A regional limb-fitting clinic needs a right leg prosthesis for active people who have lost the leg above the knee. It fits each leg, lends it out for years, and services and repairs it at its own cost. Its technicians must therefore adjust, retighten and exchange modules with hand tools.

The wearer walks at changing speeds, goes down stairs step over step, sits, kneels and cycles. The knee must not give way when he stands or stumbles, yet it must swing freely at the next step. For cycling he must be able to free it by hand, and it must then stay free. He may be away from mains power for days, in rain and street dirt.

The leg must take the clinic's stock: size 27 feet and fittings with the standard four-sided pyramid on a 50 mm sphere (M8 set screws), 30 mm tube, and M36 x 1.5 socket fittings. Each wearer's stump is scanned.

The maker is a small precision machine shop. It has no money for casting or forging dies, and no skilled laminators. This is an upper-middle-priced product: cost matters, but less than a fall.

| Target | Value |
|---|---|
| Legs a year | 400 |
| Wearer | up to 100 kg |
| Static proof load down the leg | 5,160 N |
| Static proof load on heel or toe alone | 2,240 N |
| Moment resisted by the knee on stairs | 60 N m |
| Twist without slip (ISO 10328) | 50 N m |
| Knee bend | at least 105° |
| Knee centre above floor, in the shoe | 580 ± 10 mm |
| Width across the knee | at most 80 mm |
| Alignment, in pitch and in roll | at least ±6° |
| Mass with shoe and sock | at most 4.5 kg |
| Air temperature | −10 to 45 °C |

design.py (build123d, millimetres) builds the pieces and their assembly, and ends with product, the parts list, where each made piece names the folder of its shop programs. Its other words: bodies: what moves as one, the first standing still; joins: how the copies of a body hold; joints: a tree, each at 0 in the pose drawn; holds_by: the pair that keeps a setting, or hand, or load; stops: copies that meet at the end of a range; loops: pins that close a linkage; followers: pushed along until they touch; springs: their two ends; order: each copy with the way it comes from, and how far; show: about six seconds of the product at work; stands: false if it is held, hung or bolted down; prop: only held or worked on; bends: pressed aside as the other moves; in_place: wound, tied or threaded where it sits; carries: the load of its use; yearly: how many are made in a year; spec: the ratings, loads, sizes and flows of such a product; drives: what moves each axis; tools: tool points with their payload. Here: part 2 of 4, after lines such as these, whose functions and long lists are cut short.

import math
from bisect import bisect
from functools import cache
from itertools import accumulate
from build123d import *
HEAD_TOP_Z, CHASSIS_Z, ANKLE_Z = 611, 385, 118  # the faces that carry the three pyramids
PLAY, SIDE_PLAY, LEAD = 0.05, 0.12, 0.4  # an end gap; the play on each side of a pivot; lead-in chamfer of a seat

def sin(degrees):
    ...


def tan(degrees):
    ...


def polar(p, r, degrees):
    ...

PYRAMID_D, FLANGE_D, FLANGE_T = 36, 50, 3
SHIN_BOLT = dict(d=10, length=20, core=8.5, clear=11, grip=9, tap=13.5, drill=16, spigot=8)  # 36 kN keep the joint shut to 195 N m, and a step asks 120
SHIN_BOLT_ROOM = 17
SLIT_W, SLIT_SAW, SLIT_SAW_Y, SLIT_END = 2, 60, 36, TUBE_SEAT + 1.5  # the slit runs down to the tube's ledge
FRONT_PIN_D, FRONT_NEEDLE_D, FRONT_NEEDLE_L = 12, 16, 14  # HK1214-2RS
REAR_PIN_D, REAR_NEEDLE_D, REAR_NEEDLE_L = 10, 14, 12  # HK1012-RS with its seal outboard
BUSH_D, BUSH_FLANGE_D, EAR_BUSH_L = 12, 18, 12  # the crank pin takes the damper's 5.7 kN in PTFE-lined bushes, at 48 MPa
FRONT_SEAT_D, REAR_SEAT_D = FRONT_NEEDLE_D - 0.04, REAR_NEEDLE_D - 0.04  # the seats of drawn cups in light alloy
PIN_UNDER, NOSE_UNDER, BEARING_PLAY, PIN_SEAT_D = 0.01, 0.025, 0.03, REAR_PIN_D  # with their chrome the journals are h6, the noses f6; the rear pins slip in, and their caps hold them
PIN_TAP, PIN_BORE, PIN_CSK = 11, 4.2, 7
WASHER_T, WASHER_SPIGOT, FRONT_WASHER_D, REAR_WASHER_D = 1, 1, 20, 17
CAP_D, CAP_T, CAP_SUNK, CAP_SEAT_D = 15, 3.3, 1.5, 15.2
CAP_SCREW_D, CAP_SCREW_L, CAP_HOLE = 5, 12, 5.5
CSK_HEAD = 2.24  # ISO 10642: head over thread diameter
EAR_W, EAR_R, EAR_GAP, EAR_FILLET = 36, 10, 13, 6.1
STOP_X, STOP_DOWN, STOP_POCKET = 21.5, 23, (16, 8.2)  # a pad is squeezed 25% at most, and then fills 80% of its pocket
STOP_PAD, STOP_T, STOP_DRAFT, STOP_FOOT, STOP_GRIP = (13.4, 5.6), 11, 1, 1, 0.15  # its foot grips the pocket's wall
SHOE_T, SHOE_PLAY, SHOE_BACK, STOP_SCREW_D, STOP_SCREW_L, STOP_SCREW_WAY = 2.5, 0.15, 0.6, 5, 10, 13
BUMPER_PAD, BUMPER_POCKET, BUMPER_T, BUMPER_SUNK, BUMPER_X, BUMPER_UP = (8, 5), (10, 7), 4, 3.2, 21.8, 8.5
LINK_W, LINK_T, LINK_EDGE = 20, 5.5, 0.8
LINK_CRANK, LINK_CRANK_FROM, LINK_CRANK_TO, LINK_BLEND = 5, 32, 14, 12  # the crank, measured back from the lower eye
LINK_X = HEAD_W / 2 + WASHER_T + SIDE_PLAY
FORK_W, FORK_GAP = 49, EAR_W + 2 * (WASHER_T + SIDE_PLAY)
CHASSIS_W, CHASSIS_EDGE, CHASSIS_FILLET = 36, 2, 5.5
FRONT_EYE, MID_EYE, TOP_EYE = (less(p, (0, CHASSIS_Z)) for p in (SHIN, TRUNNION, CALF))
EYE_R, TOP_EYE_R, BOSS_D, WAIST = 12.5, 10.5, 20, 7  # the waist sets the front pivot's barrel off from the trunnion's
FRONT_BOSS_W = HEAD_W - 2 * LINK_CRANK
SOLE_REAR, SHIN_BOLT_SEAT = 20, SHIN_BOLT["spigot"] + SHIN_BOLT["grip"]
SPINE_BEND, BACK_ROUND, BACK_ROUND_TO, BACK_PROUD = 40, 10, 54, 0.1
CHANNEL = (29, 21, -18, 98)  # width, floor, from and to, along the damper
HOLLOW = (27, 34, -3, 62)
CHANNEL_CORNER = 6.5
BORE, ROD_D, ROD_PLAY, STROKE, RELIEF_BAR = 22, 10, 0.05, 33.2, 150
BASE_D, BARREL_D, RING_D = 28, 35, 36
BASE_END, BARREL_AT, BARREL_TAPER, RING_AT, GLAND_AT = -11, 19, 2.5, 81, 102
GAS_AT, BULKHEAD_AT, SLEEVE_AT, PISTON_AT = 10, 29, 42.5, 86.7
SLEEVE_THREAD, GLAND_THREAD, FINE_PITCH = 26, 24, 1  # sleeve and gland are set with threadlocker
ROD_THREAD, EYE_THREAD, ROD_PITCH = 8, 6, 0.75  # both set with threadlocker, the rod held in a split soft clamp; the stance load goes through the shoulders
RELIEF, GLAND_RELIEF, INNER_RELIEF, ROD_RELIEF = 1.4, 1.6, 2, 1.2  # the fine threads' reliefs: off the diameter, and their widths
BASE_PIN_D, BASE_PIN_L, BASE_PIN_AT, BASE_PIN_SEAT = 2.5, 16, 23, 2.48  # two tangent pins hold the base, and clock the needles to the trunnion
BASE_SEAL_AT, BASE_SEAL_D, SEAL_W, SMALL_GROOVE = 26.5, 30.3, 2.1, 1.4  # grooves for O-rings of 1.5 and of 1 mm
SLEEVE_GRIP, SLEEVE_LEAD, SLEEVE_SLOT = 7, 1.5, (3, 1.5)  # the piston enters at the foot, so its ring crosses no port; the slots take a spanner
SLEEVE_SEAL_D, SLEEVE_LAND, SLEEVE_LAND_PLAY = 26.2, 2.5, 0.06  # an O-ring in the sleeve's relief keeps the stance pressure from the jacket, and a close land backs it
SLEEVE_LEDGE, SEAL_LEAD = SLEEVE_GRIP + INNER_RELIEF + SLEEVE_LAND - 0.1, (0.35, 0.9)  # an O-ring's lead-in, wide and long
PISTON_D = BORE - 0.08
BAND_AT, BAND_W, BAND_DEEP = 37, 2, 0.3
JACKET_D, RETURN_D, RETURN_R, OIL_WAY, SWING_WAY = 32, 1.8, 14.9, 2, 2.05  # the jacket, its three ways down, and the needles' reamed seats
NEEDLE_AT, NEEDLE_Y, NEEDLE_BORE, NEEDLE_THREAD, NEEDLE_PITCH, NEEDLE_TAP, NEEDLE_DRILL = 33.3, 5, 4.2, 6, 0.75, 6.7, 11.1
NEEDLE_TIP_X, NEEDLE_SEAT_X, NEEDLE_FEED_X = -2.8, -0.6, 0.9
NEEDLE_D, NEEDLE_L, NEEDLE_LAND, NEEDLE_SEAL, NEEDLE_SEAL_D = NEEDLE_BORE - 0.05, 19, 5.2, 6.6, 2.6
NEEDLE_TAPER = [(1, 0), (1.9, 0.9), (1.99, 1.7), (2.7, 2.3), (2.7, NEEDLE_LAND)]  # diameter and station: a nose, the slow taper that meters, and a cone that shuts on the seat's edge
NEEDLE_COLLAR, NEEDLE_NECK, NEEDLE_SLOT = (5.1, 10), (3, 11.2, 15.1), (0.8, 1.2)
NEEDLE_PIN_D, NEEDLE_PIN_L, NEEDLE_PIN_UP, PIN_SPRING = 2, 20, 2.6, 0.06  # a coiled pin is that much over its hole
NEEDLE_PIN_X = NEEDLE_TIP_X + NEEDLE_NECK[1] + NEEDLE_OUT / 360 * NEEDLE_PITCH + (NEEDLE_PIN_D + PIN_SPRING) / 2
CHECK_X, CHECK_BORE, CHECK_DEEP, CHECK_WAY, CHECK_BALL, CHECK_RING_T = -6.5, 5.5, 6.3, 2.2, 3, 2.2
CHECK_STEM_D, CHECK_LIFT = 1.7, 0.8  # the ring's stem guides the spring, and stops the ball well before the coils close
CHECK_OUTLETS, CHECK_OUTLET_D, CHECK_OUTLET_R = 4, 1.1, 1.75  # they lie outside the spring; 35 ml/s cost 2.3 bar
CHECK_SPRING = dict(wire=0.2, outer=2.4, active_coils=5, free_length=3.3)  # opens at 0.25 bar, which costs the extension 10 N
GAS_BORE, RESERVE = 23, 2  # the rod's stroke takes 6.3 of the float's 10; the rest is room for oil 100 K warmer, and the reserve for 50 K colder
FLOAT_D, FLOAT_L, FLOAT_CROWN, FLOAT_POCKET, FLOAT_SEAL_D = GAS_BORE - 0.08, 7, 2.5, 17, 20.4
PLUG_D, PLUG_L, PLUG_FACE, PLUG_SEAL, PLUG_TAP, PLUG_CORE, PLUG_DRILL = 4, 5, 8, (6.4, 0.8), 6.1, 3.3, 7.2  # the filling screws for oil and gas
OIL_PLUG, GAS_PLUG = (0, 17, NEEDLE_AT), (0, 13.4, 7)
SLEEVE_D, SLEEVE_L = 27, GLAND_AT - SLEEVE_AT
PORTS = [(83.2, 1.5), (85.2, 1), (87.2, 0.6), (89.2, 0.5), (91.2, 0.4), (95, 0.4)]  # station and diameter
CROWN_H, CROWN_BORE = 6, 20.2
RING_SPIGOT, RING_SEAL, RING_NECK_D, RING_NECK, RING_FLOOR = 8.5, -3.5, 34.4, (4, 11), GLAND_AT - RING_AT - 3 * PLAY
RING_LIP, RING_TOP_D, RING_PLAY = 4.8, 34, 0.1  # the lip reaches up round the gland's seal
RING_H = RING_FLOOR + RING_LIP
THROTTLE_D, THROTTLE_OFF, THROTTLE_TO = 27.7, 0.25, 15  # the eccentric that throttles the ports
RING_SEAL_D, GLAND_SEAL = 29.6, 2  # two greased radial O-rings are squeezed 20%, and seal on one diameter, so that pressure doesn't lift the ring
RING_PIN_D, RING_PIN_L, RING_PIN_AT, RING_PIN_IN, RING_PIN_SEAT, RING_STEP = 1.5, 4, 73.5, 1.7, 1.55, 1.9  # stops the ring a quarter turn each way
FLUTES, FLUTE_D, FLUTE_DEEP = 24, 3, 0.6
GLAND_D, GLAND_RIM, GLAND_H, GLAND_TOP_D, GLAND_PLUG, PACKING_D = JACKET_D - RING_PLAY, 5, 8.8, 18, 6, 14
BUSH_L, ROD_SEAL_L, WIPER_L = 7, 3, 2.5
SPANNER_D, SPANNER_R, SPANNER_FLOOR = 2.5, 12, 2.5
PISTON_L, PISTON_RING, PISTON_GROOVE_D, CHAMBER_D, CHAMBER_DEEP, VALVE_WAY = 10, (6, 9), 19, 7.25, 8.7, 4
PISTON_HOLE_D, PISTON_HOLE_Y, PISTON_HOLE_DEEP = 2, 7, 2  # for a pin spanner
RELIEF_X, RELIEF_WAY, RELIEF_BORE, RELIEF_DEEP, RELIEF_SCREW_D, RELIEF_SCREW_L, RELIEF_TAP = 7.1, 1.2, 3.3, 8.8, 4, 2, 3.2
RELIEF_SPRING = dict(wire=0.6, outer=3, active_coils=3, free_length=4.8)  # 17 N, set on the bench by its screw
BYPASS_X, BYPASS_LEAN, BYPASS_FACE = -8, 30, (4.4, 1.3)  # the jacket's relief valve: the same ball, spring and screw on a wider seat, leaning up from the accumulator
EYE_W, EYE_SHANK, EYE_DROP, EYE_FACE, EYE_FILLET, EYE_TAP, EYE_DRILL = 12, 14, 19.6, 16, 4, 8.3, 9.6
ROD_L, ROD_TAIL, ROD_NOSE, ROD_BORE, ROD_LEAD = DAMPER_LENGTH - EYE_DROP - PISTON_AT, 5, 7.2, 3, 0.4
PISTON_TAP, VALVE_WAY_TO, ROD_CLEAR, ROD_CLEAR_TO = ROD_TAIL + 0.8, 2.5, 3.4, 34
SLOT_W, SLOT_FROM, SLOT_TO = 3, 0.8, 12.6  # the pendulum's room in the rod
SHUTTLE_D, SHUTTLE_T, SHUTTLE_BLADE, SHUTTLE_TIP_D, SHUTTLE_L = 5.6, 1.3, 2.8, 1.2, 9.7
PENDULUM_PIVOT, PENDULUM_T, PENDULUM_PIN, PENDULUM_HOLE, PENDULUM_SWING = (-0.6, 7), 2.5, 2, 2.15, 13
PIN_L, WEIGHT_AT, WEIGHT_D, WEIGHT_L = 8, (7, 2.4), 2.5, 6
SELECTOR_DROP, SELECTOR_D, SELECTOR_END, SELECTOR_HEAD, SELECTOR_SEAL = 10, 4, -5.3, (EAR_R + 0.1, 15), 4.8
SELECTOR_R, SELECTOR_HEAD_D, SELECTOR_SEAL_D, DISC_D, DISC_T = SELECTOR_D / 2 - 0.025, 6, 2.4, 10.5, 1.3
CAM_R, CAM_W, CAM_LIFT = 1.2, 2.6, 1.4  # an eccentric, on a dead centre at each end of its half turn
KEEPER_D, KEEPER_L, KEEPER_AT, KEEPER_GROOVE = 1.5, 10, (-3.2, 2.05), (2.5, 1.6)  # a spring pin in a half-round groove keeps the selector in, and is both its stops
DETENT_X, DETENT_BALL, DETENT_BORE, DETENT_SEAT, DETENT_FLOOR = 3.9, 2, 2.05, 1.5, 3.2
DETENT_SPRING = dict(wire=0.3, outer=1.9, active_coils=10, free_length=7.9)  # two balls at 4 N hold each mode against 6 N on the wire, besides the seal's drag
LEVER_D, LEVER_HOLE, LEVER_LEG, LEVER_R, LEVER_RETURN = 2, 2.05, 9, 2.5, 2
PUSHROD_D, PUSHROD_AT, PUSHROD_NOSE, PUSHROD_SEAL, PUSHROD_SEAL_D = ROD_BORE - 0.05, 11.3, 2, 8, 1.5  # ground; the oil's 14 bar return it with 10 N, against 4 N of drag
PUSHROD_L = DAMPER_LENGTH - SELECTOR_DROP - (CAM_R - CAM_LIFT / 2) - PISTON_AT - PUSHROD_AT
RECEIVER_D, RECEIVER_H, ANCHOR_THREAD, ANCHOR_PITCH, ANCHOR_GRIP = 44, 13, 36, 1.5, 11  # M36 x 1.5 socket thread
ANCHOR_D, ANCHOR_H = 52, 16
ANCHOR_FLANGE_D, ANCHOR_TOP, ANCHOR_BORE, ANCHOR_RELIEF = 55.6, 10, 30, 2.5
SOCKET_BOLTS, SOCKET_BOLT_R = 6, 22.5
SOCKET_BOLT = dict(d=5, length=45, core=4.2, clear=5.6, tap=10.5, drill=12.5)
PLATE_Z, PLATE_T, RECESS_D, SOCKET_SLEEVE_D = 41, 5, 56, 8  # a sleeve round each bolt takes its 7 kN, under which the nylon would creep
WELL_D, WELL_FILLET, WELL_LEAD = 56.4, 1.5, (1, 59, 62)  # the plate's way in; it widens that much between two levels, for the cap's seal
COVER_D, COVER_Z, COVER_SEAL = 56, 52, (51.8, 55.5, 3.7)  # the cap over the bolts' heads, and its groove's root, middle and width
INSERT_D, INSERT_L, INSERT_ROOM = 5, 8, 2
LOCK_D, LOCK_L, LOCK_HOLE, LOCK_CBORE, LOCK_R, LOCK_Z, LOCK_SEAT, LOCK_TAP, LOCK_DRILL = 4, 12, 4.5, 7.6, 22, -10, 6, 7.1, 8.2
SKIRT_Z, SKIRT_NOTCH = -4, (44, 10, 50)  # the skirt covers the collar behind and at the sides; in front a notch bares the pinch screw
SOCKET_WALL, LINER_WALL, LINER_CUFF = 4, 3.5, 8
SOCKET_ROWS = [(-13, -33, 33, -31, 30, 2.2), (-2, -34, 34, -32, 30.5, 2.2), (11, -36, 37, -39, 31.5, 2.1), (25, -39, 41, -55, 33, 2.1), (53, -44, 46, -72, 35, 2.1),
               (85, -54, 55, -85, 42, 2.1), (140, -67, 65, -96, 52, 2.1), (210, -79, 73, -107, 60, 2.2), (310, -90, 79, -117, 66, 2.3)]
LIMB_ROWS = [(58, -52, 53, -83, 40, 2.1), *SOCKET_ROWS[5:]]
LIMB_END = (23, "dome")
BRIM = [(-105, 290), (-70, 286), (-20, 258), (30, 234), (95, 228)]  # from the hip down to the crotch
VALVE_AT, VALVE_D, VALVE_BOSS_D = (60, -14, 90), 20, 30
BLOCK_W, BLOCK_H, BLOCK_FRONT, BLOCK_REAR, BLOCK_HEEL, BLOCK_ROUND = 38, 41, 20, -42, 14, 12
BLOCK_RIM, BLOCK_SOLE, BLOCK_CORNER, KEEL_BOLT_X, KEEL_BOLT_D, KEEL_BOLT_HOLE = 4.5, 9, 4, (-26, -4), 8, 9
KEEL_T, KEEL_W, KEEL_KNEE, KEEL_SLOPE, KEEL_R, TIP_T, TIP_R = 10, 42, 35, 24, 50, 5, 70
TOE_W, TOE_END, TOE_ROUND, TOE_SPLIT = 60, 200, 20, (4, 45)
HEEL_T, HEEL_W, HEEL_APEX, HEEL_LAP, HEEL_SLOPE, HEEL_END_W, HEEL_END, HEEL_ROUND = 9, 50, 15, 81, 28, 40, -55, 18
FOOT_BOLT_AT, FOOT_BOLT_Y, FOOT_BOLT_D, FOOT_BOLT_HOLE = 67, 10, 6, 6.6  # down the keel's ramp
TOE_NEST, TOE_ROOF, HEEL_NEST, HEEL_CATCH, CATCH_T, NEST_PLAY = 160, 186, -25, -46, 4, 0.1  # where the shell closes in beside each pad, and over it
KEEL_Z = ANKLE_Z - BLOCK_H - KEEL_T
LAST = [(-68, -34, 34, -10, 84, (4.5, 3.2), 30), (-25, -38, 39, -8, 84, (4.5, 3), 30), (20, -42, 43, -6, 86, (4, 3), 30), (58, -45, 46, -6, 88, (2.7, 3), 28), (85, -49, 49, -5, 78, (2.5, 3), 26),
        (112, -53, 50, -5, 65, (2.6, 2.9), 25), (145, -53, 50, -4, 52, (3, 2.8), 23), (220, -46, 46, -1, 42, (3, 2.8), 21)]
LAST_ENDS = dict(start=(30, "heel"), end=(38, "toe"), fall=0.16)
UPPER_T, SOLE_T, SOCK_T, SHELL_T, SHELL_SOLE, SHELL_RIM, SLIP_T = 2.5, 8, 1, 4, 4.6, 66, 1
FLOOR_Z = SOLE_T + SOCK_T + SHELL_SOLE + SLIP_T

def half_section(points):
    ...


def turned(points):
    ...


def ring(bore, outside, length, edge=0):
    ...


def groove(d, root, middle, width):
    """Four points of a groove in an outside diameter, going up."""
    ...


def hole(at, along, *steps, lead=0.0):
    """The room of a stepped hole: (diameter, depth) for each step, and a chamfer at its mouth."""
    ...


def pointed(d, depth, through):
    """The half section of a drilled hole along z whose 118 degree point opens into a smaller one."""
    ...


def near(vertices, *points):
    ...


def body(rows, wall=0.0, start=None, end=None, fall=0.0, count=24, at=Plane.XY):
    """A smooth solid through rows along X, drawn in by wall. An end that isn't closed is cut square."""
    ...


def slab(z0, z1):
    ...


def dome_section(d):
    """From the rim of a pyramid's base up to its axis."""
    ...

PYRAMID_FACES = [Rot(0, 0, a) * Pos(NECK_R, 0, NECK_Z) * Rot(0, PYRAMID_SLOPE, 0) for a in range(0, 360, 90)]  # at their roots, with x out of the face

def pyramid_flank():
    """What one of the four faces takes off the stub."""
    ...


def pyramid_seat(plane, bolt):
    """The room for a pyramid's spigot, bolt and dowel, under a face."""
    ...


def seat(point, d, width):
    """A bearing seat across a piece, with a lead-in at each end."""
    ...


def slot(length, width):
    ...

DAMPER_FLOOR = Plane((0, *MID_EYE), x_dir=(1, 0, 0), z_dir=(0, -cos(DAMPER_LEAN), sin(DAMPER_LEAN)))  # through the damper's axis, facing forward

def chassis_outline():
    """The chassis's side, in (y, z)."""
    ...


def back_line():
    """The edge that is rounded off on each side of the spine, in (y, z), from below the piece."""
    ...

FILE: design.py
def back_round():
    """The room of that rounding on the +x side; it runs out in a scoop under the top eye."""
    r, lift = BACK_ROUND, BACK_PROUD
    path = Plane.YZ.offset(CHASSIS_W / 2 + lift) * back_line()
    frames = [Plane(path @ t, x_dir=(path % t).cross(Vector(1, 0, 0)), z_dir=path % t) for t in (0, 1)]
    with BuildSketch() as corner:
        with BuildLine():
            Polyline((lift, -r), (lift + 0.5, -r), (lift + 0.5, 1), (lift - r, 1), (lift - r, 0))
            RadiusArc((lift - r, 0), (lift, -r), r)
        make_face()
    shapes = [f * (corner.sketch if f.y_dir.X > 0 else mirror(corner.sketch, Plane.XZ, mode=Mode.PRIVATE)) for f in frames]
    with BuildPart() as room:
        sweep(shapes[0], path)
        revolve(shapes[1], Axis(frames[1].from_local_coords((lift + 0.5, 0)), (1, 0, 0)))
    return room.part


def channel_outline(width, floor, start, end):
    with BuildSketch(DAMPER_FLOOR.offset(-floor)) as outline:
        with Locations((0, (start + end) / 2)):
            RectangleRounded(width, end - start, CHANNEL_CORNER)
    return outline.sketch


CHASSIS_SOLE = Plane((0, 0, 0), x_dir=(-1, 0, 0), z_dir=(0, 0, -1))


def make_chassis():
    rounding = back_round()
    with BuildPart() as chassis:
        extrude(Plane.YZ * chassis_outline(), CHASSIS_W / 2, both=True)
        fillet([e for f in chassis.faces().filter_by(Axis.X) for e in f.edges()], CHASSIS_EDGE)
        add([rounding, rounding.mirror(Plane.YZ)], mode=Mode.SUBTRACT)
        with BuildSketch(Plane.YZ):
            with Locations(FRONT_EYE):
                Circle(BOSS_D / 2)
        extrude(amount=FRONT_BOSS_W / 2, both=True)
        with BuildSketch(Plane.YZ):
            with Locations(MID_EYE):
                Circle(BOSS_D / 2)
        extrude(amount=FORK_W / 2, both=True)
        for side in (-1, 1):
            add(hole((side * FORK_W / 2, *MID_EYE), (-side, 0, 0), (CAP_SEAT_D, CAP_SUNK), (PIN_SEAT_D, FORK_W / 2)), mode=Mode.SUBTRACT)
        add([seat(FRONT_EYE, FRONT_SEAT_D, FRONT_BOSS_W), seat(TOP_EYE, REAR_SEAT_D, CHASSIS_W)], mode=Mode.SUBTRACT)
        for pocket in (CHANNEL, HOLLOW):
            extrude(channel_outline(*pocket), 70, mode=Mode.SUBTRACT)
        add(pyramid_seat(CHASSIS_SOLE, SHIN_BOLT), mode=Mode.SUBTRACT)
        add(hole((0, 0, SHIN_BOLT_SEAT), (0, 0, 1), (SHIN_BOLT_ROOM, MID_EYE[1] - SHIN_BOLT_SEAT)), mode=Mode.SUBTRACT)
    return chassis.part


def make_extension_stop():
    """Polyurethane of 95 Shore A."""
    with BuildPart() as stop:
        extrude(slot(*[size + 2 * STOP_GRIP for size in STOP_POCKET]), STOP_FOOT)
        extrude(Pos(0, 0, STOP_FOOT) * slot(*STOP_PAD), STOP_T - STOP_FOOT, taper=STOP_DRAFT)
    return stop.part


def shoe_outline():
    return slot(*[size - 2 * SHOE_PLAY for size in STOP_POCKET])


def make_stop_shoe():
    with BuildPart() as shoe:
        extrude(shoe_outline(), SHOE_T)
    return shoe.part


def make_flexion_bumper():
    with BuildPart() as bumper:
        extrude(slot(*BUMPER_PAD), BUMPER_T)
    return bumper.part


def pin_section(span, d=REAR_PIN_D):
    """A pin between links that stand span apart; the thicker front pins have a shoulder for each link."""
    end, r, nose = span / 2 + LINK_T - CAP_SUNK - (SIDE_PLAY if d > REAR_PIN_D else PLAY), (d - PIN_UNDER) / 2, (REAR_PIN_D - NOSE_UNDER) / 2
    half = [(r, span / 2, 0.3), (nose, span / 2), (nose, end, 0.4), (0, end)] if d > REAR_PIN_D else [(r, end, 0.4), (0, end)]
    return [(p[0], -p[1], *p[2:]) for p in half[::-1]] + half


KNEE_SHAFT_SECTION = pin_section(2 * LINK_X, FRONT_PIN_D)
SHIN_SHAFT_SECTION = pin_section(2 * (LINK_X - LINK_CRANK), FRONT_PIN_D)
REAR_PIN_SECTION = pin_section(FORK_W - 2 * LINK_T)


def make_rear_pin(profile=REAR_PIN_SECTION):
    end = profile[-1][1]
    with BuildPart() as pin:
        revolve(half_section(profile), Axis.Z)
        with Locations(Pos(0, 0, end), Rot(180, 0, 0) * Pos(0, 0, end)):
            CounterSinkHole(CAP_SCREW_D / 2, PIN_CSK / 2, PIN_TAP, 90)
        Hole(PIN_BORE / 2)
    return pin.part


def make_knee_shaft():
    return make_rear_pin(KNEE_SHAFT_SECTION)


def make_shin_shaft():
    return make_rear_pin(SHIN_SHAFT_SECTION)


def washer_section(pin, seat, d):
    """A thrust washer whose spigot is pressed in after the bearing, and keeps dirt from it."""
    r = pin / 2 + 0.05
    return [(r, -WASHER_SPIGOT), (seat / 2 + 0.04, -WASHER_SPIGOT, 0.2), (seat / 2 + 0.04, 0), (d / 2, 0), (d / 2, WASHER_T), (r, WASHER_T)]


FRONT_WASHER_SECTION = washer_section(FRONT_PIN_D, FRONT_SEAT_D, FRONT_WASHER_D)
REAR_WASHER_SECTION = washer_section(REAR_PIN_D, REAR_SEAT_D, REAR_WASHER_D)
SPACER_SECTION = ring(REAR_PIN_D + 0.1, REAR_SEAT_D + 0.08, CHANNEL[0] / 2 - SIDE_PLAY - REAR_NEEDLE_L, 0.3)
CAP_SECTION = [(CAP_HOLE / 2, 0), (CAP_D / 2, 0), (CAP_D / 2, CAP_T, 1), (CSK_HEAD * CAP_SCREW_D / 2, CAP_T), (CAP_HOLE / 2, CAP_T - (CSK_HEAD * CAP_SCREW_D - CAP_HOLE) / 2)]


def make_ear_bush():
    bore, outside = (REAR_PIN_D + BEARING_PLAY) / 2, BUSH_D / 2 + 0.02
    return turned([(bore, WASHER_T - EAR_BUSH_L), (outside, WASHER_T - EAR_BUSH_L, 0.4), (outside, 0), (BUSH_FLANGE_D / 2, 0), (BUSH_FLANGE_D / 2, WASHER_T), (bore, WASHER_T, 0.3)])


def make_front_washer():
    return turned(FRONT_WASHER_SECTION)


def make_rear_washer():
    return turned(REAR_WASHER_SECTION)


def make_damper_spacer():
    return turned(SPACER_SECTION)


def make_pivot_cap():
    return turned(CAP_SECTION)


# ================================================================ damper
BASE_R = (BASE_D - PLAY) / 2
BASE_SECTION = [(0, BASE_END), (BASE_R, BASE_END, 3.5), (BASE_R, BULKHEAD_AT, 0.7), (GAS_BORE / 2, BULKHEAD_AT, 0.7), (GAS_BORE / 2, GAS_AT), (0, GAS_AT)]


def riser_y(plug):
    return plug[1] - PLUG_DRILL + OIL_WAY / 4


def plug_hole(at, riser_to):
    """A filling screw's hole at the damper's back, with its spot face, its seal's recess, and a way along the axis from its end."""
    x, _, z = at
    return [hole(at, (0, 1, 0), (PLUG_FACE, 2)), hole(at, (0, -1, 0), PLUG_SEAL, (PLUG_D, PLUG_TAP), (PLUG_CORE, PLUG_DRILL)),
            hole((x, riser_y(at), z), (0, 0, riser_to - z), (OIL_WAY, abs(riser_to - z)))]


def make_damper_base():
    with BuildPart() as base:
        revolve(half_section(BASE_SECTION), Axis.Z)
        add(hole((-BASE_D, 0, 0), (1, 0, 0), (REAR_SEAT_D, 2 * BASE_D)), mode=Mode.SUBTRACT)
        for y in (-BASE_D / 2, BASE_D / 2):
            add(hole((-BASE_D, y, BASE_PIN_AT), (1, 0, 0), (BASE_PIN_D, 2 * BASE_D)), mode=Mode.SUBTRACT)
        add(plug_hole(GAS_PLUG, GAS_AT), mode=Mode.SUBTRACT)
    return base.part


def lead_in(d, z):
    """Two points that lead an O-ring down into a bore."""
    return [(d / 2 + SEAL_LEAD[0], z), (d / 2, z - SEAL_LEAD[1])]


LEDGE_AT = SLEEVE_AT + SLEEVE_LEDGE
HOUSING_SECTION = [
    (BASE_D / 2, BARREL_AT, 0.5), (BARREL_D / 2 - BARREL_TAPER, BARREL_AT), (BARREL_D / 2, BARREL_AT + BARREL_TAPER), *groove(BARREL_D, BARREL_D - 2 * BAND_DEEP, BAND_AT + BAND_W / 2, BAND_W),
    (BARREL_D / 2, RING_AT, 0.3), (JACKET_D / 2, RING_AT, 0.5), (JACKET_D / 2, LEDGE_AT), *lead_in(SLEEVE_SEAL_D, LEDGE_AT), (SLEEVE_SEAL_D / 2, SLEEVE_AT + SLEEVE_GRIP),
    (SLEEVE_THREAD / 2, SLEEVE_AT + SLEEVE_GRIP), *groove(SLEEVE_THREAD, SLEEVE_THREAD + 0.4, SLEEVE_AT + INNER_RELIEF / 2, INNER_RELIEF)[:0:-1], (0, SLEEVE_AT),
    (0, BULKHEAD_AT), (BASE_D / 2, BULKHEAD_AT), *groove(BASE_D, BASE_SEAL_D, BASE_SEAL_AT, SEAL_W)[::-1]]
NEEDLES = [(-NEEDLE_Y, OIL_WAY, SLEEVE_AT), (NEEDLE_Y, SWING_WAY, BULKHEAD_AT)]  # stance and swing: y, the seat, and the face that its feed opens to
CHECKS = [(0, 0, BULKHEAD_AT), *[(CHECK_X, y, NEEDLE_AT) for y, _, _ in NEEDLES]]  # from the accumulator, and from each cross way
RETURN_X = -math.sqrt(RETURN_R**2 - NEEDLE_Y**2)


def sunk(ball, seat):
    """How far a ball's centre lies from the edge of a hole that it sits in."""
    return math.sqrt(ball**2 - seat**2) / 2


def coil_bore(spring):
    return spring["outer"] - 2 * spring["wire"]


CHECK_BALL_AT = SLEEVE_AT - CHECK_DEEP - (CHECK_BORE - CHECK_WAY) / 2 / tan(59) + sunk(CHECK_BALL, CHECK_WAY)
CHECK_SPRING_AT = CHECK_BALL_AT + sunk(CHECK_BALL, coil_bore(CHECK_SPRING))
CHECK_SPRING_L = SLEEVE_AT - CHECK_RING_T - CHECK_SPRING_AT
CHECK_STEM_L = SLEEVE_AT - CHECK_RING_T - (CHECK_BALL_AT + CHECK_BALL / 2 + CHECK_LIFT)
RELIEF_BALL_AT = sunk(CHECK_BALL, RELIEF_WAY) - RELIEF_DEEP
RELIEF_SPRING_AT = RELIEF_BALL_AT + sunk(CHECK_BALL, coil_bore(RELIEF_SPRING))
RELIEF_SPRING_L = -RELIEF_SCREW_L - RELIEF_SPRING_AT
BYPASS = Plane(Pos(BYPASS_X, 0, BULKHEAD_AT) * Rot(0, 180 - BYPASS_LEAN, 0) * Pos(0, 0, -BYPASS_FACE[1]))  # on its spot face, looking out
BYPASS_DEEP, BYPASS_L = sunk(CHECK_BALL, OIL_WAY) - RELIEF_BALL_AT, (RETURN_R + BYPASS.origin.X) / sin(BYPASS_LEAN)
RETURNS = [*[(RETURN_X, y, NEEDLE_AT) for y, _, _ in NEEDLES], tuple(BYPASS.offset(-BYPASS_L).origin)]  # where the jacket's three ways end


def make_damper_housing():
    with BuildPart() as housing:
        revolve(half_section(HOUSING_SECTION), Axis.Z)
        for y, seat_d, feed in NEEDLES:
            with Locations(Pos(BARREL_D / 2, y, NEEDLE_AT) * Rot(0, -90, 0)):
                add(turned(pointed(NEEDLE_BORE, BARREL_D / 2 - NEEDLE_SEAT_X, seat_d)), mode=Mode.SUBTRACT)
                add(turned(pointed(NEEDLE_THREAD - NEEDLE_PITCH, NEEDLE_DRILL, NEEDLE_BORE)), mode=Mode.SUBTRACT)
            add(hole((BARREL_D / 2, y, NEEDLE_AT), (-1, 0, 0), (NEEDLE_THREAD, NEEDLE_TAP), (seat_d, BARREL_D / 2 - RETURN_X)), mode=Mode.SUBTRACT)
            add(hole((NEEDLE_FEED_X, y, NEEDLE_AT), (0, 0, feed - NEEDLE_AT), (OIL_WAY, abs(feed - NEEDLE_AT))), mode=Mode.SUBTRACT)
        add([hole(BYPASS.origin, BYPASS.z_dir, (BYPASS_FACE[0], 3 * BYPASS_FACE[1])),
             hole(BYPASS.origin, -BYPASS.z_dir, (RELIEF_SCREW_D, RELIEF_TAP), (RELIEF_BORE, BYPASS_DEEP), (OIL_WAY, BYPASS_L))], mode=Mode.SUBTRACT)
        for x, y, end in RETURNS:
            add(hole((x, y, LEDGE_AT), (0, 0, -1), (RETURN_D, LEDGE_AT - end + RETURN_D / 4)), mode=Mode.SUBTRACT)
        for x, y, end in CHECKS:
            add(hole((x, y, end), (0, 0, 1), (CHECK_WAY, SLEEVE_AT - end)), mode=Mode.SUBTRACT)
            with Locations(Pos(x, y, SLEEVE_AT) * Rot(180, 0, 0)):
                add(turned(pointed(CHECK_BORE, CHECK_DEEP, CHECK_WAY)), mode=Mode.SUBTRACT)
        add(hole((NEEDLE_PIN_X, -BARREL_D, NEEDLE_AT + NEEDLE_PIN_UP), (0, 1, 0), (NEEDLE_PIN_D, 2 * BARREL_D)), mode=Mode.SUBTRACT)
        for y in (-BASE_D / 2, BASE_D / 2):
            add(hole((-BARREL_D, y, BASE_PIN_AT), (1, 0, 0), (BASE_PIN_SEAT, 2 * BARREL_D)), mode=Mode.SUBTRACT)
        add(plug_hole(OIL_PLUG, BULKHEAD_AT), mode=Mode.SUBTRACT)
    return housing.part


NEEDLE_SECTION = [(0, 0), *[(d / 2, z) for d, z in NEEDLE_TAPER], (NEEDLE_D / 2, NEEDLE_LAND),
                  *groove(NEEDLE_D, NEEDLE_SEAL_D, NEEDLE_SEAL, SMALL_GROOVE), (NEEDLE_D / 2, NEEDLE_COLLAR[1]), (NEEDLE_COLLAR[0] / 2, NEEDLE_COLLAR[1]), (NEEDLE_COLLAR[0] / 2, NEEDLE_NECK[1]),
                  (NEEDLE_NECK[0] / 2, NEEDLE_NECK[1]), (NEEDLE_NECK[0] / 2, NEEDLE_NECK[2]), (NEEDLE_THREAD / 2, NEEDLE_NECK[2]), (NEEDLE_THREAD / 2, NEEDLE_L, 0.4), (0, NEEDLE_L)]


def make_stance_needle():
    """The swing needle is the same piece."""
    with BuildPart() as needle:
        revolve(half_section(NEEDLE_SECTION), Axis.Z)
        with Locations((0, 0, NEEDLE_L)):
            Box(2 * NEEDLE_THREAD, *NEEDLE_SLOT, align=(Align.CENTER, Align.CENTER, Align.MAX), mode=Mode.SUBTRACT)
    return needle.part


CHECK_RING_SECTION = [(0, -CHECK_STEM_L), (CHECK_STEM_D / 2, -CHECK_STEM_L, 0.15), (CHECK_STEM_D / 2, 0), *ring(0, CHECK_BORE + 0.04, CHECK_RING_T, 0.2)[1:]]
FLOAT_SECTION = [(FLOAT_POCKET / 2, 0), (FLOAT_D / 2, 0, 0.3), *groove(FLOAT_D, FLOAT_SEAL_D, FLOAT_L / 2, SEAL_W), (FLOAT_D / 2, FLOAT_L, 0.3), (0, FLOAT_L), (0, FLOAT_L - FLOAT_CROWN), (FLOAT_POCKET / 2, FLOAT_L - FLOAT_CROWN)]
LAND_D, LAND_TO = SLEEVE_SEAL_D - SLEEVE_LAND_PLAY, SLEEVE_GRIP + INNER_RELIEF + SLEEVE_LAND
SLEEVE_SECTION = [(BORE / 2, SLEEVE_LEAD), (BORE / 2 + SLEEVE_LEAD * tan(15), 0), (SLEEVE_THREAD / 2, 0, 0.7), *groove(SLEEVE_THREAD, SLEEVE_THREAD - RELIEF, SLEEVE_GRIP + INNER_RELIEF / 2, INNER_RELIEF)[:3],
                  (LAND_D / 2, SLEEVE_GRIP + INNER_RELIEF), (LAND_D / 2, LAND_TO), (SLEEVE_D / 2, LAND_TO), (SLEEVE_D / 2, SLEEVE_L, 0.3), (GLAND_THREAD / 2, SLEEVE_L),
                  *groove(GLAND_THREAD, GLAND_THREAD + 0.2, SLEEVE_L - GLAND_PLUG - INNER_RELIEF / 2, INNER_RELIEF)[:0:-1], (BORE / 2, SLEEVE_L - GLAND_PLUG - INNER_RELIEF)]


def make_check_ring():
    with BuildPart() as guard:
        revolve(half_section(CHECK_RING_SECTION), Axis.Z)
        with PolarLocations(CHECK_OUTLET_R, CHECK_OUTLETS):
            Hole(CHECK_OUTLET_D / 2)
    return guard.part


def make_floating_piston():
    return turned(FLOAT_SECTION)


def coil(spring, length):
    return turned(ring(coil_bore(spring), spring["outer"], length))


def make_check_spring():
    return coil(CHECK_SPRING, CHECK_SPRING_L)


def make_ported_sleeve():
    with BuildPart() as sleeve:
        revolve(half_section(SLEEVE_SECTION), Axis.Z)
        for station, d in PORTS:
            add(hole((0, 0, station - SLEEVE_AT), (0, 1, 0), (d, SLEEVE_D)), mode=Mode.SUBTRACT)
        add(hole((0, RING_PIN_IN - SLEEVE_D / 2, RING_PIN_AT - SLEEVE_AT), (0, -1, 0), (RING_PIN_SEAT, RING_PIN_L)), mode=Mode.SUBTRACT)
        with Locations((0, 0, SLEEVE_L)):
            Box(2 * SLEEVE_D, *SLEEVE_SLOT, align=(Align.CENTER, Align.CENTER, Align.MAX), mode=Mode.SUBTRACT)
    return sleeve.part


RING_SECTION = [((SLEEVE_D + RING_PLAY) / 2, -RING_SPIGOT), (GLAND_D / 2, -RING_SPIGOT, 0.4), *groove(GLAND_D, RING_SEAL_D, RING_SEAL, SEAL_W), (GLAND_D / 2, 0), (RING_D / 2, 0, 0.4),
                *groove(RING_D, RING_NECK_D, sum(RING_NECK) / 2, RING_NECK[1] - RING_NECK[0]), (RING_D / 2, RING_FLOOR), (RING_TOP_D / 2, RING_H),
                *lead_in(JACKET_D, RING_H), (JACKET_D / 2, RING_FLOOR), ((SLEEVE_D + RING_PLAY) / 2, RING_FLOOR)]
FLUTE_R = (RING_D + FLUTE_D) / 2 - FLUTE_DEEP


def make_adjuster_ring():
    with BuildPart() as adjuster:
        revolve(half_section(RING_SECTION), Axis.Z)
        with BuildSketch(Plane.XY.offset(RING_NECK[1])):
            with PolarLocations(FLUTE_R, FLUTES):
                Circle(FLUTE_D / 2)
        extrude(amount=RING_H, mode=Mode.SUBTRACT)
        add(hole((THROTTLE_OFF, 0, -RING_SPIGOT), (0, 0, 1), (THROTTLE_D, RING_SPIGOT + THROTTLE_TO)), mode=Mode.SUBTRACT)
        with Locations((0, RING_PIN_D / 2, -RING_SPIGOT)):
            Box(RING_D, RING_D, RING_STEP, align=(Align.CENTER, Align.MAX, Align.MIN), mode=Mode.SUBTRACT)
    return adjuster.part


PACKING_TOP = BUSH_L + ROD_SEAL_L - GLAND_PLUG
GLAND_SECTION = [(PACKING_D / 2, -GLAND_PLUG, 0.3), (GLAND_THREAD / 2, -GLAND_PLUG, 0.7), *groove(GLAND_THREAD, GLAND_THREAD - RELIEF, -GLAND_RELIEF / 2, GLAND_RELIEF)[:3], (GLAND_D / 2, 0, 0.3),
                 *groove(GLAND_D, RING_SEAL_D, GLAND_SEAL, SEAL_W), (GLAND_D / 2, GLAND_RIM), (GLAND_TOP_D / 2, GLAND_H),
                 (PACKING_D / 2, GLAND_H, 0.3), (PACKING_D / 2, GLAND_H - WIPER_L), (ROD_D / 2 + 0.15, GLAND_H - WIPER_L), (ROD_D / 2 + 0.15, PACKING_TOP), (PACKING_D / 2, PACKING_TOP)]


def make_gland():
    with BuildPart() as gland:
        revolve(half_section(GLAND_SECTION), Axis.Z)
        for x in (-SPANNER_R, SPANNER_R):
            add(hole((x, 0, SPANNER_FLOOR), (0, 0, 1), (SPANNER_D, GLAND_H)), mode=Mode.SUBTRACT)
    return gland.part


PISTON_SECTION = [(VALVE_WAY / 2, -PISTON_L), (PISTON_D / 2, -PISTON_L, 0.4), *groove(PISTON_D, PISTON_GROOVE_D, -sum(PISTON_RING) / 2, PISTON_RING[1] - PISTON_RING[0]), (PISTON_D / 2, CROWN_H, 0.15),
                  (CROWN_BORE / 2, CROWN_H), (CROWN_BORE / 2, 0), (ROD_THREAD / 2, 0), (ROD_THREAD / 2, -PISTON_TAP), (CHAMBER_D / 2, -PISTON_TAP), (CHAMBER_D / 2, -CHAMBER_DEEP), (VALVE_WAY / 2, -CHAMBER_DEEP)]
ROD_R, ROD_ROOT, NOSE_ROOT = (ROD_D - ROD_PLAY) / 2, ROD_THREAD / 2 - 0.5, EYE_THREAD / 2 - 0.5
ROD_SECTION = [(VALVE_WAY / 2, -ROD_TAIL), (ROD_THREAD / 2, -ROD_TAIL, 0.5), (ROD_THREAD / 2, -ROD_RELIEF), (ROD_ROOT, -ROD_RELIEF), (ROD_ROOT, 0), (ROD_R, 0, 0.2), (ROD_R, ROD_L, 0.4), (NOSE_ROOT, ROD_L), (NOSE_ROOT, ROD_L + ROD_RELIEF),
               (EYE_THREAD / 2, ROD_L + ROD_RELIEF), (EYE_THREAD / 2, ROD_L + ROD_NOSE, 0.5), (ROD_BORE / 2, ROD_L + ROD_NOSE, ROD_LEAD),
               (ROD_BORE / 2, ROD_CLEAR_TO), (ROD_CLEAR / 2, ROD_CLEAR_TO), (ROD_CLEAR / 2, VALVE_WAY_TO), (VALVE_WAY / 2, VALVE_WAY_TO)]

def make_piston():
    with BuildPart() as piston:
        revolve(half_section(PISTON_SECTION), Axis.Z)
        add(hole((RELIEF_X, 0, 0), (0, 0, -1), (RELIEF_SCREW_D, RELIEF_TAP), (RELIEF_BORE, RELIEF_DEEP), (RELIEF_WAY, PISTON_L)), mode=Mode.SUBTRACT)
        for y in (-PISTON_HOLE_Y, PISTON_HOLE_Y):
            add(hole((0, y, -PISTON_L), (0, 0, 1), (PISTON_HOLE_D, PISTON_HOLE_DEEP)), mode=Mode.SUBTRACT)
    return piston.part


def make_relief_spring():
    return coil(RELIEF_SPRING, RELIEF_SPRING_L)


def rod_slot():
    return Plane.XZ * Pos(0, (SLOT_FROM + SLOT_TO) / 2) * slot(SLOT_TO - SLOT_FROM, SLOT_W)


def make_piston_rod():
    with BuildPart() as rod:
        revolve(half_section(ROD_SECTION), Axis.Z)
        extrude(rod_slot(), ROD_D, both=True, mode=Mode.SUBTRACT)
        add(hole((-ROD_D, *PENDULUM_PIVOT), (1, 0, 0), (PENDULUM_PIN, 2 * ROD_D)), mode=Mode.SUBTRACT)
    return rod.part


SHUTTLE_SECTION = [(0, 0), (SHUTTLE_D / 2, 0), (SHUTTLE_D / 2, SHUTTLE_T), (VALVE_WAY / 2 - 0.05, SHUTTLE_T), (VALVE_WAY / 2 - 0.05, SHUTTLE_L - 2.6, 0.2), (SHUTTLE_TIP_D / 2, SHUTTLE_L - 2.6), (SHUTTLE_TIP_D / 2, SHUTTLE_L), (0, SHUTTLE_L)]


def make_stance_valve():
    """On its lower seat it stops oil from coming down; on its upper one it holds the knee; propped half way it lets the knee swing."""
    with BuildPart() as valve:
        revolve(half_section(SHUTTLE_SECTION), Axis.Z)
        with Locations(*[(side * (SHUTTLE_BLADE + VALVE_WAY) / 2, 0, SHUTTLE_T) for side in (-1, 1)]):
            Box(VALVE_WAY, SHUTTLE_D, SHUTTLE_L, align=(Align.CENTER, Align.CENTER, Align.MIN), mode=Mode.SUBTRACT)
    return valve.part


def pendulum_outline():
    """In the rod's (y, z). Pushed past straight, the knee lifts the horn against the rod bush, and the prop swings over the valve's tip,
    which seats it square and holds it there until the knee extends again; then the tail drops back on the piston."""
    prop = [(-2.7, 1.9 + 1.7 * tan(PENDULUM_SWING)), (-1, 1.9), (-1, 4.2), (1.2, 4.2)]
    tail = [(5.2, 1.8), (5.2, 0), (8.1, 0), (8.8, 1.5), (8.8, 4.3), (4.3, 5.7)]
    finger = [(1, 8.2), (-0.7, 11.5), (-2.2, 11.5), (-2.2, 8.2)]  # the pushrod's wedge
    horn = [(-4.6, 8.2), (-5.5, 8.7), (-6.6, 7.8), (-6.6, 6.8), (-2.7, 6)]  # 0.6 under the bush
    with BuildSketch() as outline:
        Polygon(*prop, *tail, *finger, *horn, align=None)
        fillet(near(outline.vertices(), prop[2], finger[-1], horn[-1]), 0.5)
    return outline.sketch


def make_pendulum():
    with BuildPart() as pendulum:
        with BuildSketch():
            add(pendulum_outline())
            with Locations(PENDULUM_PIVOT):
                Circle(PENDULUM_HOLE / 2, mode=Mode.SUBTRACT)
            with Locations(WEIGHT_AT):
                Circle(WEIGHT_D / 2, mode=Mode.SUBTRACT)
        extrude(amount=PENDULUM_T / 2, both=True)
    return pendulum.part


WEIGHT_SECTION = ring(0, WEIGHT_D - 0.04, WEIGHT_L, 0.2)
PUSHROD_SECTION = [(0, 0), (0.5, 0), (0.5, 1.2), (PUSHROD_D / 2, 3), *groove(PUSHROD_D, PUSHROD_SEAL_D, PUSHROD_L - PUSHROD_SEAL, SMALL_GROOVE), (PUSHROD_D / 2, PUSHROD_L - PUSHROD_NOSE), (1, PUSHROD_L - PUSHROD_NOSE), (1, PUSHROD_L), (0, PUSHROD_L)]
SELECTOR_SECTION = [(0, SELECTOR_END), (SELECTOR_R, SELECTOR_END, 0.3), *groove(2 * SELECTOR_R, SELECTOR_SEAL_D, SELECTOR_SEAL, SMALL_GROOVE), (SELECTOR_R, SELECTOR_HEAD[0]),
                    (DISC_D / 2, SELECTOR_HEAD[0]), (DISC_D / 2, SELECTOR_HEAD[0] + DISC_T, 0.3), (SELECTOR_HEAD_D / 2, SELECTOR_HEAD[0] + DISC_T), (SELECTOR_HEAD_D / 2, SELECTOR_HEAD[1], 0.4), (0, SELECTOR_HEAD[1])]
LEVER_AT = (sum(SELECTOR_HEAD) + DISC_T) / 2
DETENT_AT = SELECTOR_HEAD[0] - sunk(DETENT_BALL, DETENT_SEAT)
DETENT_SPRING_L = DETENT_AT - sunk(DETENT_BALL, coil_bore(DETENT_SPRING)) - DETENT_FLOOR


def make_counterweight():
    return turned(WEIGHT_SECTION)


def make_pushrod():
    return turned(PUSHROD_SECTION)


def cam_outline():
    with BuildSketch() as outline:
        with Locations((0, -CAM_LIFT / 2)):
            Circle(CAM_R)
    return outline.sketch


def keeper_outline():
    """The floor of the keeper's groove: half a circle between two flats."""
    with BuildSketch() as outline:
        SlotCenterPoint((SELECTOR_R / 2, 0), (0, 0), KEEPER_GROOVE[0])
    return outline.sketch


def make_selector():
    """At one stop its cam leaves the pushrod alone; at the other it presses the pendulum over the valve, and the knee swings free."""
    with BuildPart() as selector:
        revolve(half_section(SELECTOR_SECTION), Axis.Z)
        for floor, z, width in ((cam_outline(), 0, CAM_W), (keeper_outline(), KEEPER_AT[0], KEEPER_GROOVE[1])):
            with BuildSketch(Plane.XY.offset(z)):
                Circle(SELECTOR_D)
                add(floor, mode=Mode.SUBTRACT)
            extrude(amount=width / 2, both=True, mode=Mode.SUBTRACT)
        for x in (-DETENT_X, DETENT_X):
            add(hole((x, 0, SELECTOR_HEAD[0]), (0, 0, 1), (DETENT_SEAT, DISC_T)), mode=Mode.SUBTRACT)
        add(hole((0, -SELECTOR_HEAD_D, LEVER_AT), (0, 1, 0), (LEVER_HOLE, 2 * SELECTOR_HEAD_D)), mode=Mode.SUBTRACT)
    return selector.part


def make_detent_spring():
    return coil(DETENT_SPRING, DETENT_SPRING_L)


def make_selector_lever():
    with BuildPart() as lever:
        with BuildLine():
            Line((0, 0), (0, LEVER_LEG))
            JernArc((0, LEVER_LEG), (0, 1), LEVER_R, 180)
            Line((-2 * LEVER_R, LEVER_LEG), (-2 * LEVER_R, LEVER_LEG - LEVER_RETURN))
        with BuildSketch(Plane.XZ):
            Circle(LEVER_D / 2)
        sweep()
    return lever.part


def eye_outline():
    """In (y, z) about the pin."""
    with BuildSketch() as outline:
        Circle(EAR_R)
        Polygon((-EYE_SHANK / 2, 0), (-EYE_SHANK / 2, -EYE_DROP), (EYE_SHANK / 2, -EYE_DROP), (EAR_R, -EYE_FACE), (EAR_R, 0), align=None)
        fillet(near(outline.vertices(), (-EYE_SHANK / 2, -EYE_SHANK / 2)), EYE_FILLET)
    return outline.sketch


def make_rod_eye():
    with BuildPart() as eye:
        extrude(Plane.YZ * eye_outline(), EYE_W / 2, both=True)
        add(seat((0, 0), BUSH_D, EYE_W), mode=Mode.SUBTRACT)
        add(hole((0, 0, -EYE_DROP), (0, 0, 1), (EYE_THREAD, EYE_TAP), (EYE_THREAD - ROD_PITCH, EYE_DRILL)), mode=Mode.SUBTRACT)
        add(hole((0, SELECTOR_END - 0.5, -SELECTOR_DROP), (0, 1, 0), (SELECTOR_D, EYE_DROP)), mode=Mode.SUBTRACT)
        add(hole((EYE_W / 2, KEEPER_AT[0], KEEPER_AT[1] - SELECTOR_DROP), (-1, 0, 0), (KEEPER_D, EYE_W)), mode=Mode.SUBTRACT)
        for x in (-DETENT_X, DETENT_X):
            add(hole((x, DETENT_FLOOR, -SELECTOR_DROP), (0, 1, 0), (DETENT_BORE, EAR_R)), mode=Mode.SUBTRACT)
    return eye.part


# ================================================================ socket
UPRIGHT = Plane((0, 0, 0), x_dir=(0, 0, 1), z_dir=(0, 1, 0))


ANCHOR_SECTION = [(ANCHOR_THREAD / 2, -ANCHOR_H), (ANCHOR_D / 2, -ANCHOR_H, 0.5), (ANCHOR_D / 2, SKIRT_Z), (ANCHOR_FLANGE_D / 2, SKIRT_Z, 0.3), (ANCHOR_FLANGE_D / 2, ANCHOR_TOP, 0.6), (ANCHOR_BORE / 2, ANCHOR_TOP, 0.3),
                  *groove(ANCHOR_BORE, ANCHOR_THREAD + 0.4, SKIRT_Z + ANCHOR_RELIEF / 2, ANCHOR_RELIEF)[:0:-1], (ANCHOR_THREAD / 2, SKIRT_Z)]
PLATE_SECTION = [(LOCK_HOLE / 2, 0), (ANCHOR_FLANGE_D / 2, 0, 1.2), (ANCHOR_FLANGE_D / 2, PLATE_T, 0.3), (LOCK_HOLE / 2, PLATE_T)]
BOLT_CIRCLE = [polar((0, 0), SOCKET_BOLT_R, 360 * k / SOCKET_BOLTS) for k in range(SOCKET_BOLTS)]
PLATE_TOP = PLATE_Z + PLATE_T


def make_anchor():
    """The slit lets the pinch screw lock the receiver at any toe-out."""
    with BuildPart() as anchor:
        revolve(half_section(ANCHOR_SECTION), Axis.Z)
        for point in BOLT_CIRCLE:
            add(hole((*point, ANCHOR_TOP), (0, 0, -1), (SOCKET_BOLT["d"], SOCKET_BOLT["tap"]), (SOCKET_BOLT["core"], SOCKET_BOLT["drill"])), mode=Mode.SUBTRACT)
        Box(SLIT_W, ANCHOR_D, ANCHOR_D, align=(Align.CENTER, Align.MAX, Align.CENTER), mode=Mode.SUBTRACT)
        add(hole((ANCHOR_D / 2, -LOCK_R, LOCK_Z), (-1, 0, 0), (LOCK_CBORE, ANCHOR_D / 2 - LOCK_SEAT), (LOCK_HOLE, ANCHOR_D / 2), (LOCK_D, ANCHOR_D / 2 + LOCK_TAP), (3.3, ANCHOR_D / 2 + LOCK_DRILL)), mode=Mode.SUBTRACT)
    return anchor.part


def make_socket_plate():
    with BuildPart() as plate:
        revolve(half_section(PLATE_SECTION), Axis.Z)
        with Locations(*BOLT_CIRCLE):
            Hole(SOCKET_BOLT["clear"] / 2)
    return plate.part


def make_socket_sleeve():
    """A little shorter than the floor, so that the plate still grips the nylon."""
    return turned(ring(SOCKET_BOLT["clear"], SOCKET_SLEEVE_D + 0.05, PLATE_Z - ANCHOR_TOP - PLAY))


@cache
def thigh():
    return body(SOCKET_ROWS, at=UPRIGHT)


@cache
def limb(wall):
    return body(LIMB_ROWS, wall, start=LIMB_END, at=UPRIGHT)


def above_brim(lift):
    with BuildPart() as room:
        with BuildSketch(Plane.XZ):
            with BuildLine():
                Spline(*[(x, z + lift) for x, z in BRIM])
                Polyline((BRIM[-1][0], BRIM[-1][1] + lift), (BRIM[-1][0], 340), (BRIM[0][0], 340), (BRIM[0][0], BRIM[0][1] + lift))
            make_face()
        extrude(amount=150, both=True)
    return room.part


def well_mouth(d):
    """The upper part of the well or of its cap, up into the limb's room."""
    wider, start, end = WELL_LEAD
    return [(d / 2, start), (d / 2 + wider, end), (d / 2 + wider, LIMB_ROWS[1][0]), (0, LIMB_ROWS[1][0])]


def make_socket():
    with BuildPart() as socket:
        add(thigh())
        revolve(half_section([(0, -ANCHOR_H), (RECESS_D / 2, -ANCHOR_H), (RECESS_D / 2, ANCHOR_TOP), (ANCHOR_BORE / 2, ANCHOR_TOP), (ANCHOR_BORE / 2, PLATE_Z),
                              (WELL_D / 2 - WELL_FILLET, PLATE_Z), (WELL_D / 2, PLATE_Z + WELL_FILLET, 0, -WELL_FILLET), *well_mouth(WELL_D)]), Axis.Z, mode=Mode.SUBTRACT)
        for point in BOLT_CIRCLE:
            add(hole((*point, ANCHOR_TOP), (0, 0, 1), (SOCKET_SLEEVE_D, PLATE_Z - ANCHOR_TOP)), mode=Mode.SUBTRACT)
        with BuildSketch(Plane.YZ):
            with Locations((-ANCHOR_D / 2, SKIRT_Z)):
                Trapezoid(*SKIRT_NOTCH, align=(Align.CENTER, Align.MAX))
        extrude(amount=ANCHOR_D, both=True, mode=Mode.SUBTRACT)
        add(hole(VALVE_AT, (-1, 0, 0), (VALVE_BOSS_D, 14)))
        add(limb(SOCKET_WALL), mode=Mode.SUBTRACT)
        add(hole(VALVE_AT, (-1, 0, 0), (VALVE_D, 20)), mode=Mode.SUBTRACT)
        add(above_brim(0), mode=Mode.SUBTRACT)
    return socket.part


def make_socket_cap():
    """It closes the well flush with the limb's end, and keeps the suction. Its screw is reached through the receiver; with the cap out, the bolts can be seen and tightened."""
    with BuildPart() as cap:
        revolve(half_section([(0, PLATE_TOP), (ANCHOR_BORE / 2, PLATE_TOP), (ANCHOR_BORE / 2, COVER_Z), (COVER_D / 2, COVER_Z, 0.5), *groove(COVER_D, *COVER_SEAL), *well_mouth(COVER_D)]), Axis.Z)
        add(hole((0, 0, PLATE_TOP), (0, 0, 1), (INSERT_D, INSERT_L + INSERT_ROOM)), mode=Mode.SUBTRACT)
        add(limb(SOCKET_WALL), mode=Mode.SUBTRACT)
    return cap.part


def make_liner():
    with BuildPart() as liner:
        add(limb(SOCKET_WALL))
        add(above_brim(LINER_CUFF), mode=Mode.SUBTRACT)
        add(limb(SOCKET_WALL + LINER_WALL), mode=Mode.SUBTRACT)
    return liner.part


def make_air_valve():
    r = VALVE_D / 2 - 0.1
    return turned([(0, -5), (r, -5), (r, 0), (13, 0), (13, 3, 1), (6, 3), (6, 6, 1), (0, 6)])


# ================================================================ foot
def make_ankle_block():
    """The foot's pyramid is of one piece with its block."""
    top, front = BLOCK_H - BLOCK_RIM, BLOCK_FRONT - BLOCK_RIM
    with BuildPart() as block:
        with BuildSketch():
            with Locations(((BLOCK_FRONT + BLOCK_REAR) / 2, 0)):
                RectangleRounded(BLOCK_FRONT - BLOCK_REAR, BLOCK_W, BLOCK_ROUND)
        extrude(amount=BLOCK_H)
        with BuildSketch(Plane.XZ) as cuts:
            Polygon((BLOCK_REAR + 2, BLOCK_SOLE), (front, BLOCK_SOLE), (front, top), (2 - BLOCK_FRONT, top), align=None)
            fillet(cuts.vertices(), BLOCK_CORNER)
            Polygon((BLOCK_REAR, BLOCK_HEEL), (-BLOCK_FRONT, BLOCK_H), (BLOCK_REAR, BLOCK_H), align=None)
        extrude(amount=BLOCK_W, both=True, mode=Mode.SUBTRACT)
        with Locations((0, 0, BLOCK_H)):
            add(turned([(0, 0), (PYRAMID_D / 2, 0), *dome_section(PYRAMID_D)]))
            with Locations(*PYRAMID_FACES):
                add(pyramid_flank(), mode=Mode.SUBTRACT)
        for x in KEEL_BOLT_X:
            add(hole((x, 0, 0), (0, 0, 1), (KEEL_BOLT_D, BLOCK_SOLE + 2)), mode=Mode.SUBTRACT)
    return block.part


def on_ramp(along, above=0.0):
    """A point in (x, z), from the underside of the keel's ramp."""
    return polar(polar((KEEL_KNEE, KEEL_Z), along, -KEEL_SLOPE), above, 90 - KEEL_SLOPE)


def down_to(p, slope, z):
    """Where a line through p, which falls toward +x at that slope, is z high."""
    return (p[0] + (p[1] - z) / tan(slope), z)


FOOT_BOLTS = [Pos(on_ramp(FOOT_BOLT_AT)[0], y, on_ramp(FOOT_BOLT_AT)[1]) * Rot(0, KEEL_SLOPE, 0) for y in (-FOOT_BOLT_Y, FOOT_BOLT_Y)]  # on the keel's underside
TIP_Z = FLOOR_Z + TIP_T
HEEL_CROOK = on_ramp(HEEL_APEX + HEEL_T * tan((KEEL_SLOPE + HEEL_SLOPE) / 2), -HEEL_T)
TOE_FOOT, HEEL_FOOT = down_to(on_ramp(0), KEEL_SLOPE, FLOOR_Z), down_to(HEEL_CROOK, -HEEL_SLOPE, FLOOR_Z)
TOE_PAD, HEEL_PAD = TOE_FOOT[0] + KEEL_R * tan(KEEL_SLOPE / 2), HEEL_FOOT[0] - KEEL_R * tan(HEEL_SLOPE / 2)  # where each leaf meets the floor


def leaf(side, plan):
    """A carbon leaf from its plan, and its side's corners as (point, radius)."""
    with BuildPart() as part:
        with BuildSketch(Plane.XZ) as outline:
            Polygon(*[p for p, _ in side], align=None)
            for p, r in side:
                if r:
                    fillet(near(outline.vertices(), p), r)
        extrude(amount=TOE_W, both=True)
        extrude(plan, ANKLE_Z, mode=Mode.INTERSECT)
        with Locations(*FOOT_BOLTS):
            Cylinder(FOOT_BOLT_HOLE / 2, 3 * KEEL_T, mode=Mode.SUBTRACT)
    return part.part


def leaf_plan(widths, rear_r, front_r):
    """From (x, width) along the foot."""
    with BuildSketch() as plan:
        Polygon(*[(x, -w / 2) for x, w in widths], *[(x, w / 2) for x, w in widths[::-1]], align=None)
        fillet(plan.vertices().group_by(Axis.X)[0], rear_r)
        fillet(plan.vertices().group_by(Axis.X)[-1], front_r)
    return plan.sketch


def keel_plan():
    return leaf_plan([(BLOCK_REAR, KEEL_W), (KEEL_KNEE, KEEL_W), (TOE_FOOT[0], TOE_W), (TOE_END, TOE_W)], 16, TOE_ROUND)


def heel_plan():
    return leaf_plan([(HEEL_END, HEEL_END_W), (HEEL_FOOT[0], HEEL_END_W), (KEEL_KNEE, HEEL_W), (on_ramp(HEEL_LAP, -HEEL_T)[0], HEEL_W)], HEEL_ROUND, 6)


def make_keel():
    top, back = KEEL_Z + KEEL_T, on_ramp(0, KEEL_T)
    side = [((BLOCK_REAR - 1, KEEL_Z), 0), (on_ramp(0), KEEL_R), (TOE_FOOT, KEEL_R), ((TOE_END + 1, FLOOR_Z), 0),
            ((TOE_END + 1, TIP_Z), 0), (down_to(back, KEEL_SLOPE, TIP_Z), TIP_R), (down_to(back, KEEL_SLOPE, top), KEEL_R + KEEL_T), ((BLOCK_REAR - 1, top), 0)]
    with BuildPart() as keel:
        add(leaf(side, keel_plan()))
        with BuildSketch():
            with Locations((TOE_END, 0)):
                SlotOverall(2 * TOE_SPLIT[1], TOE_SPLIT[0])
            with Locations(*[(x, 0) for x in KEEL_BOLT_X]):
                Circle(KEEL_BOLT_HOLE / 2)
        extrude(amount=ANKLE_Z, mode=Mode.SUBTRACT)
    return keel.part


def make_heel_plate():
    apex = on_ramp(HEEL_APEX)
    side = [((HEEL_END - 1, FLOOR_Z), 0), (HEEL_FOOT, KEEL_R), (HEEL_CROOK, KEEL_R - HEEL_T), (on_ramp(HEEL_LAP, -HEEL_T), 0),
            (on_ramp(HEEL_LAP), 0), (apex, KEEL_R), (down_to(apex, -HEEL_SLOPE, TIP_Z), KEEL_R), ((HEEL_END - 1, TIP_Z), 0)]
    return leaf(side, heel_plan())


@cache
def last(wall, floor):
    """The shoe's form, drawn in by wall, on a flat sole."""
    return body(LAST, wall, count=34, **LAST_ENDS) - slab(-50, floor)


def nests(lining):
    """The foam that closes in on the two pads: a pocket for the toe, and a catch that the heel is pushed down past."""
    beside, catch, gap = TIP_Z - SLIP_T, TIP_Z + CATCH_T, SLIP_T + NEST_PLAY - lining
    with BuildPart() as foam:
        with BuildSketch(Plane.XZ):
            Polygon((TOE_NEST, 0), (240, 0), (240, 60), (TOE_ROOF, 60), (TOE_ROOF, beside), (TOE_NEST, beside), align=None)
            Polygon((-80, 0), (HEEL_NEST, 0), (HEEL_NEST, beside), (HEEL_CATCH, beside), (HEEL_CATCH, catch), (-80, catch + (HEEL_CATCH + 80) * tan(60)), align=None)
            if lining:
                offset(amount=lining, kind=Kind.INTERSECTION)
        extrude(amount=80, both=True)
        for plan in (keel_plan(), heel_plan()):
            with BuildSketch():
                add(plan)
                offset(amount=gap, kind=Kind.INTERSECTION)
            extrude(amount=TIP_Z + gap, mode=Mode.SUBTRACT)
    return foam.part


@cache
def foot_room(lining):
    return last(UPPER_T + SOCK_T + 0.3 + SHELL_T + lining, FLOOR_Z - SLIP_T + lining) - nests(lining)


def foot_cover(outside, inside, rim):
    with BuildPart() as cover:
        add(outside)
        add(inside, mode=Mode.SUBTRACT)
        with BuildSketch(Plane.XZ):
            Polygon((-80, rim), (45, rim), (100, rim + 22), (100, 120), (-80, 120), align=None)
        extrude(amount=80, both=True, mode=Mode.SUBTRACT)
    return cover.part
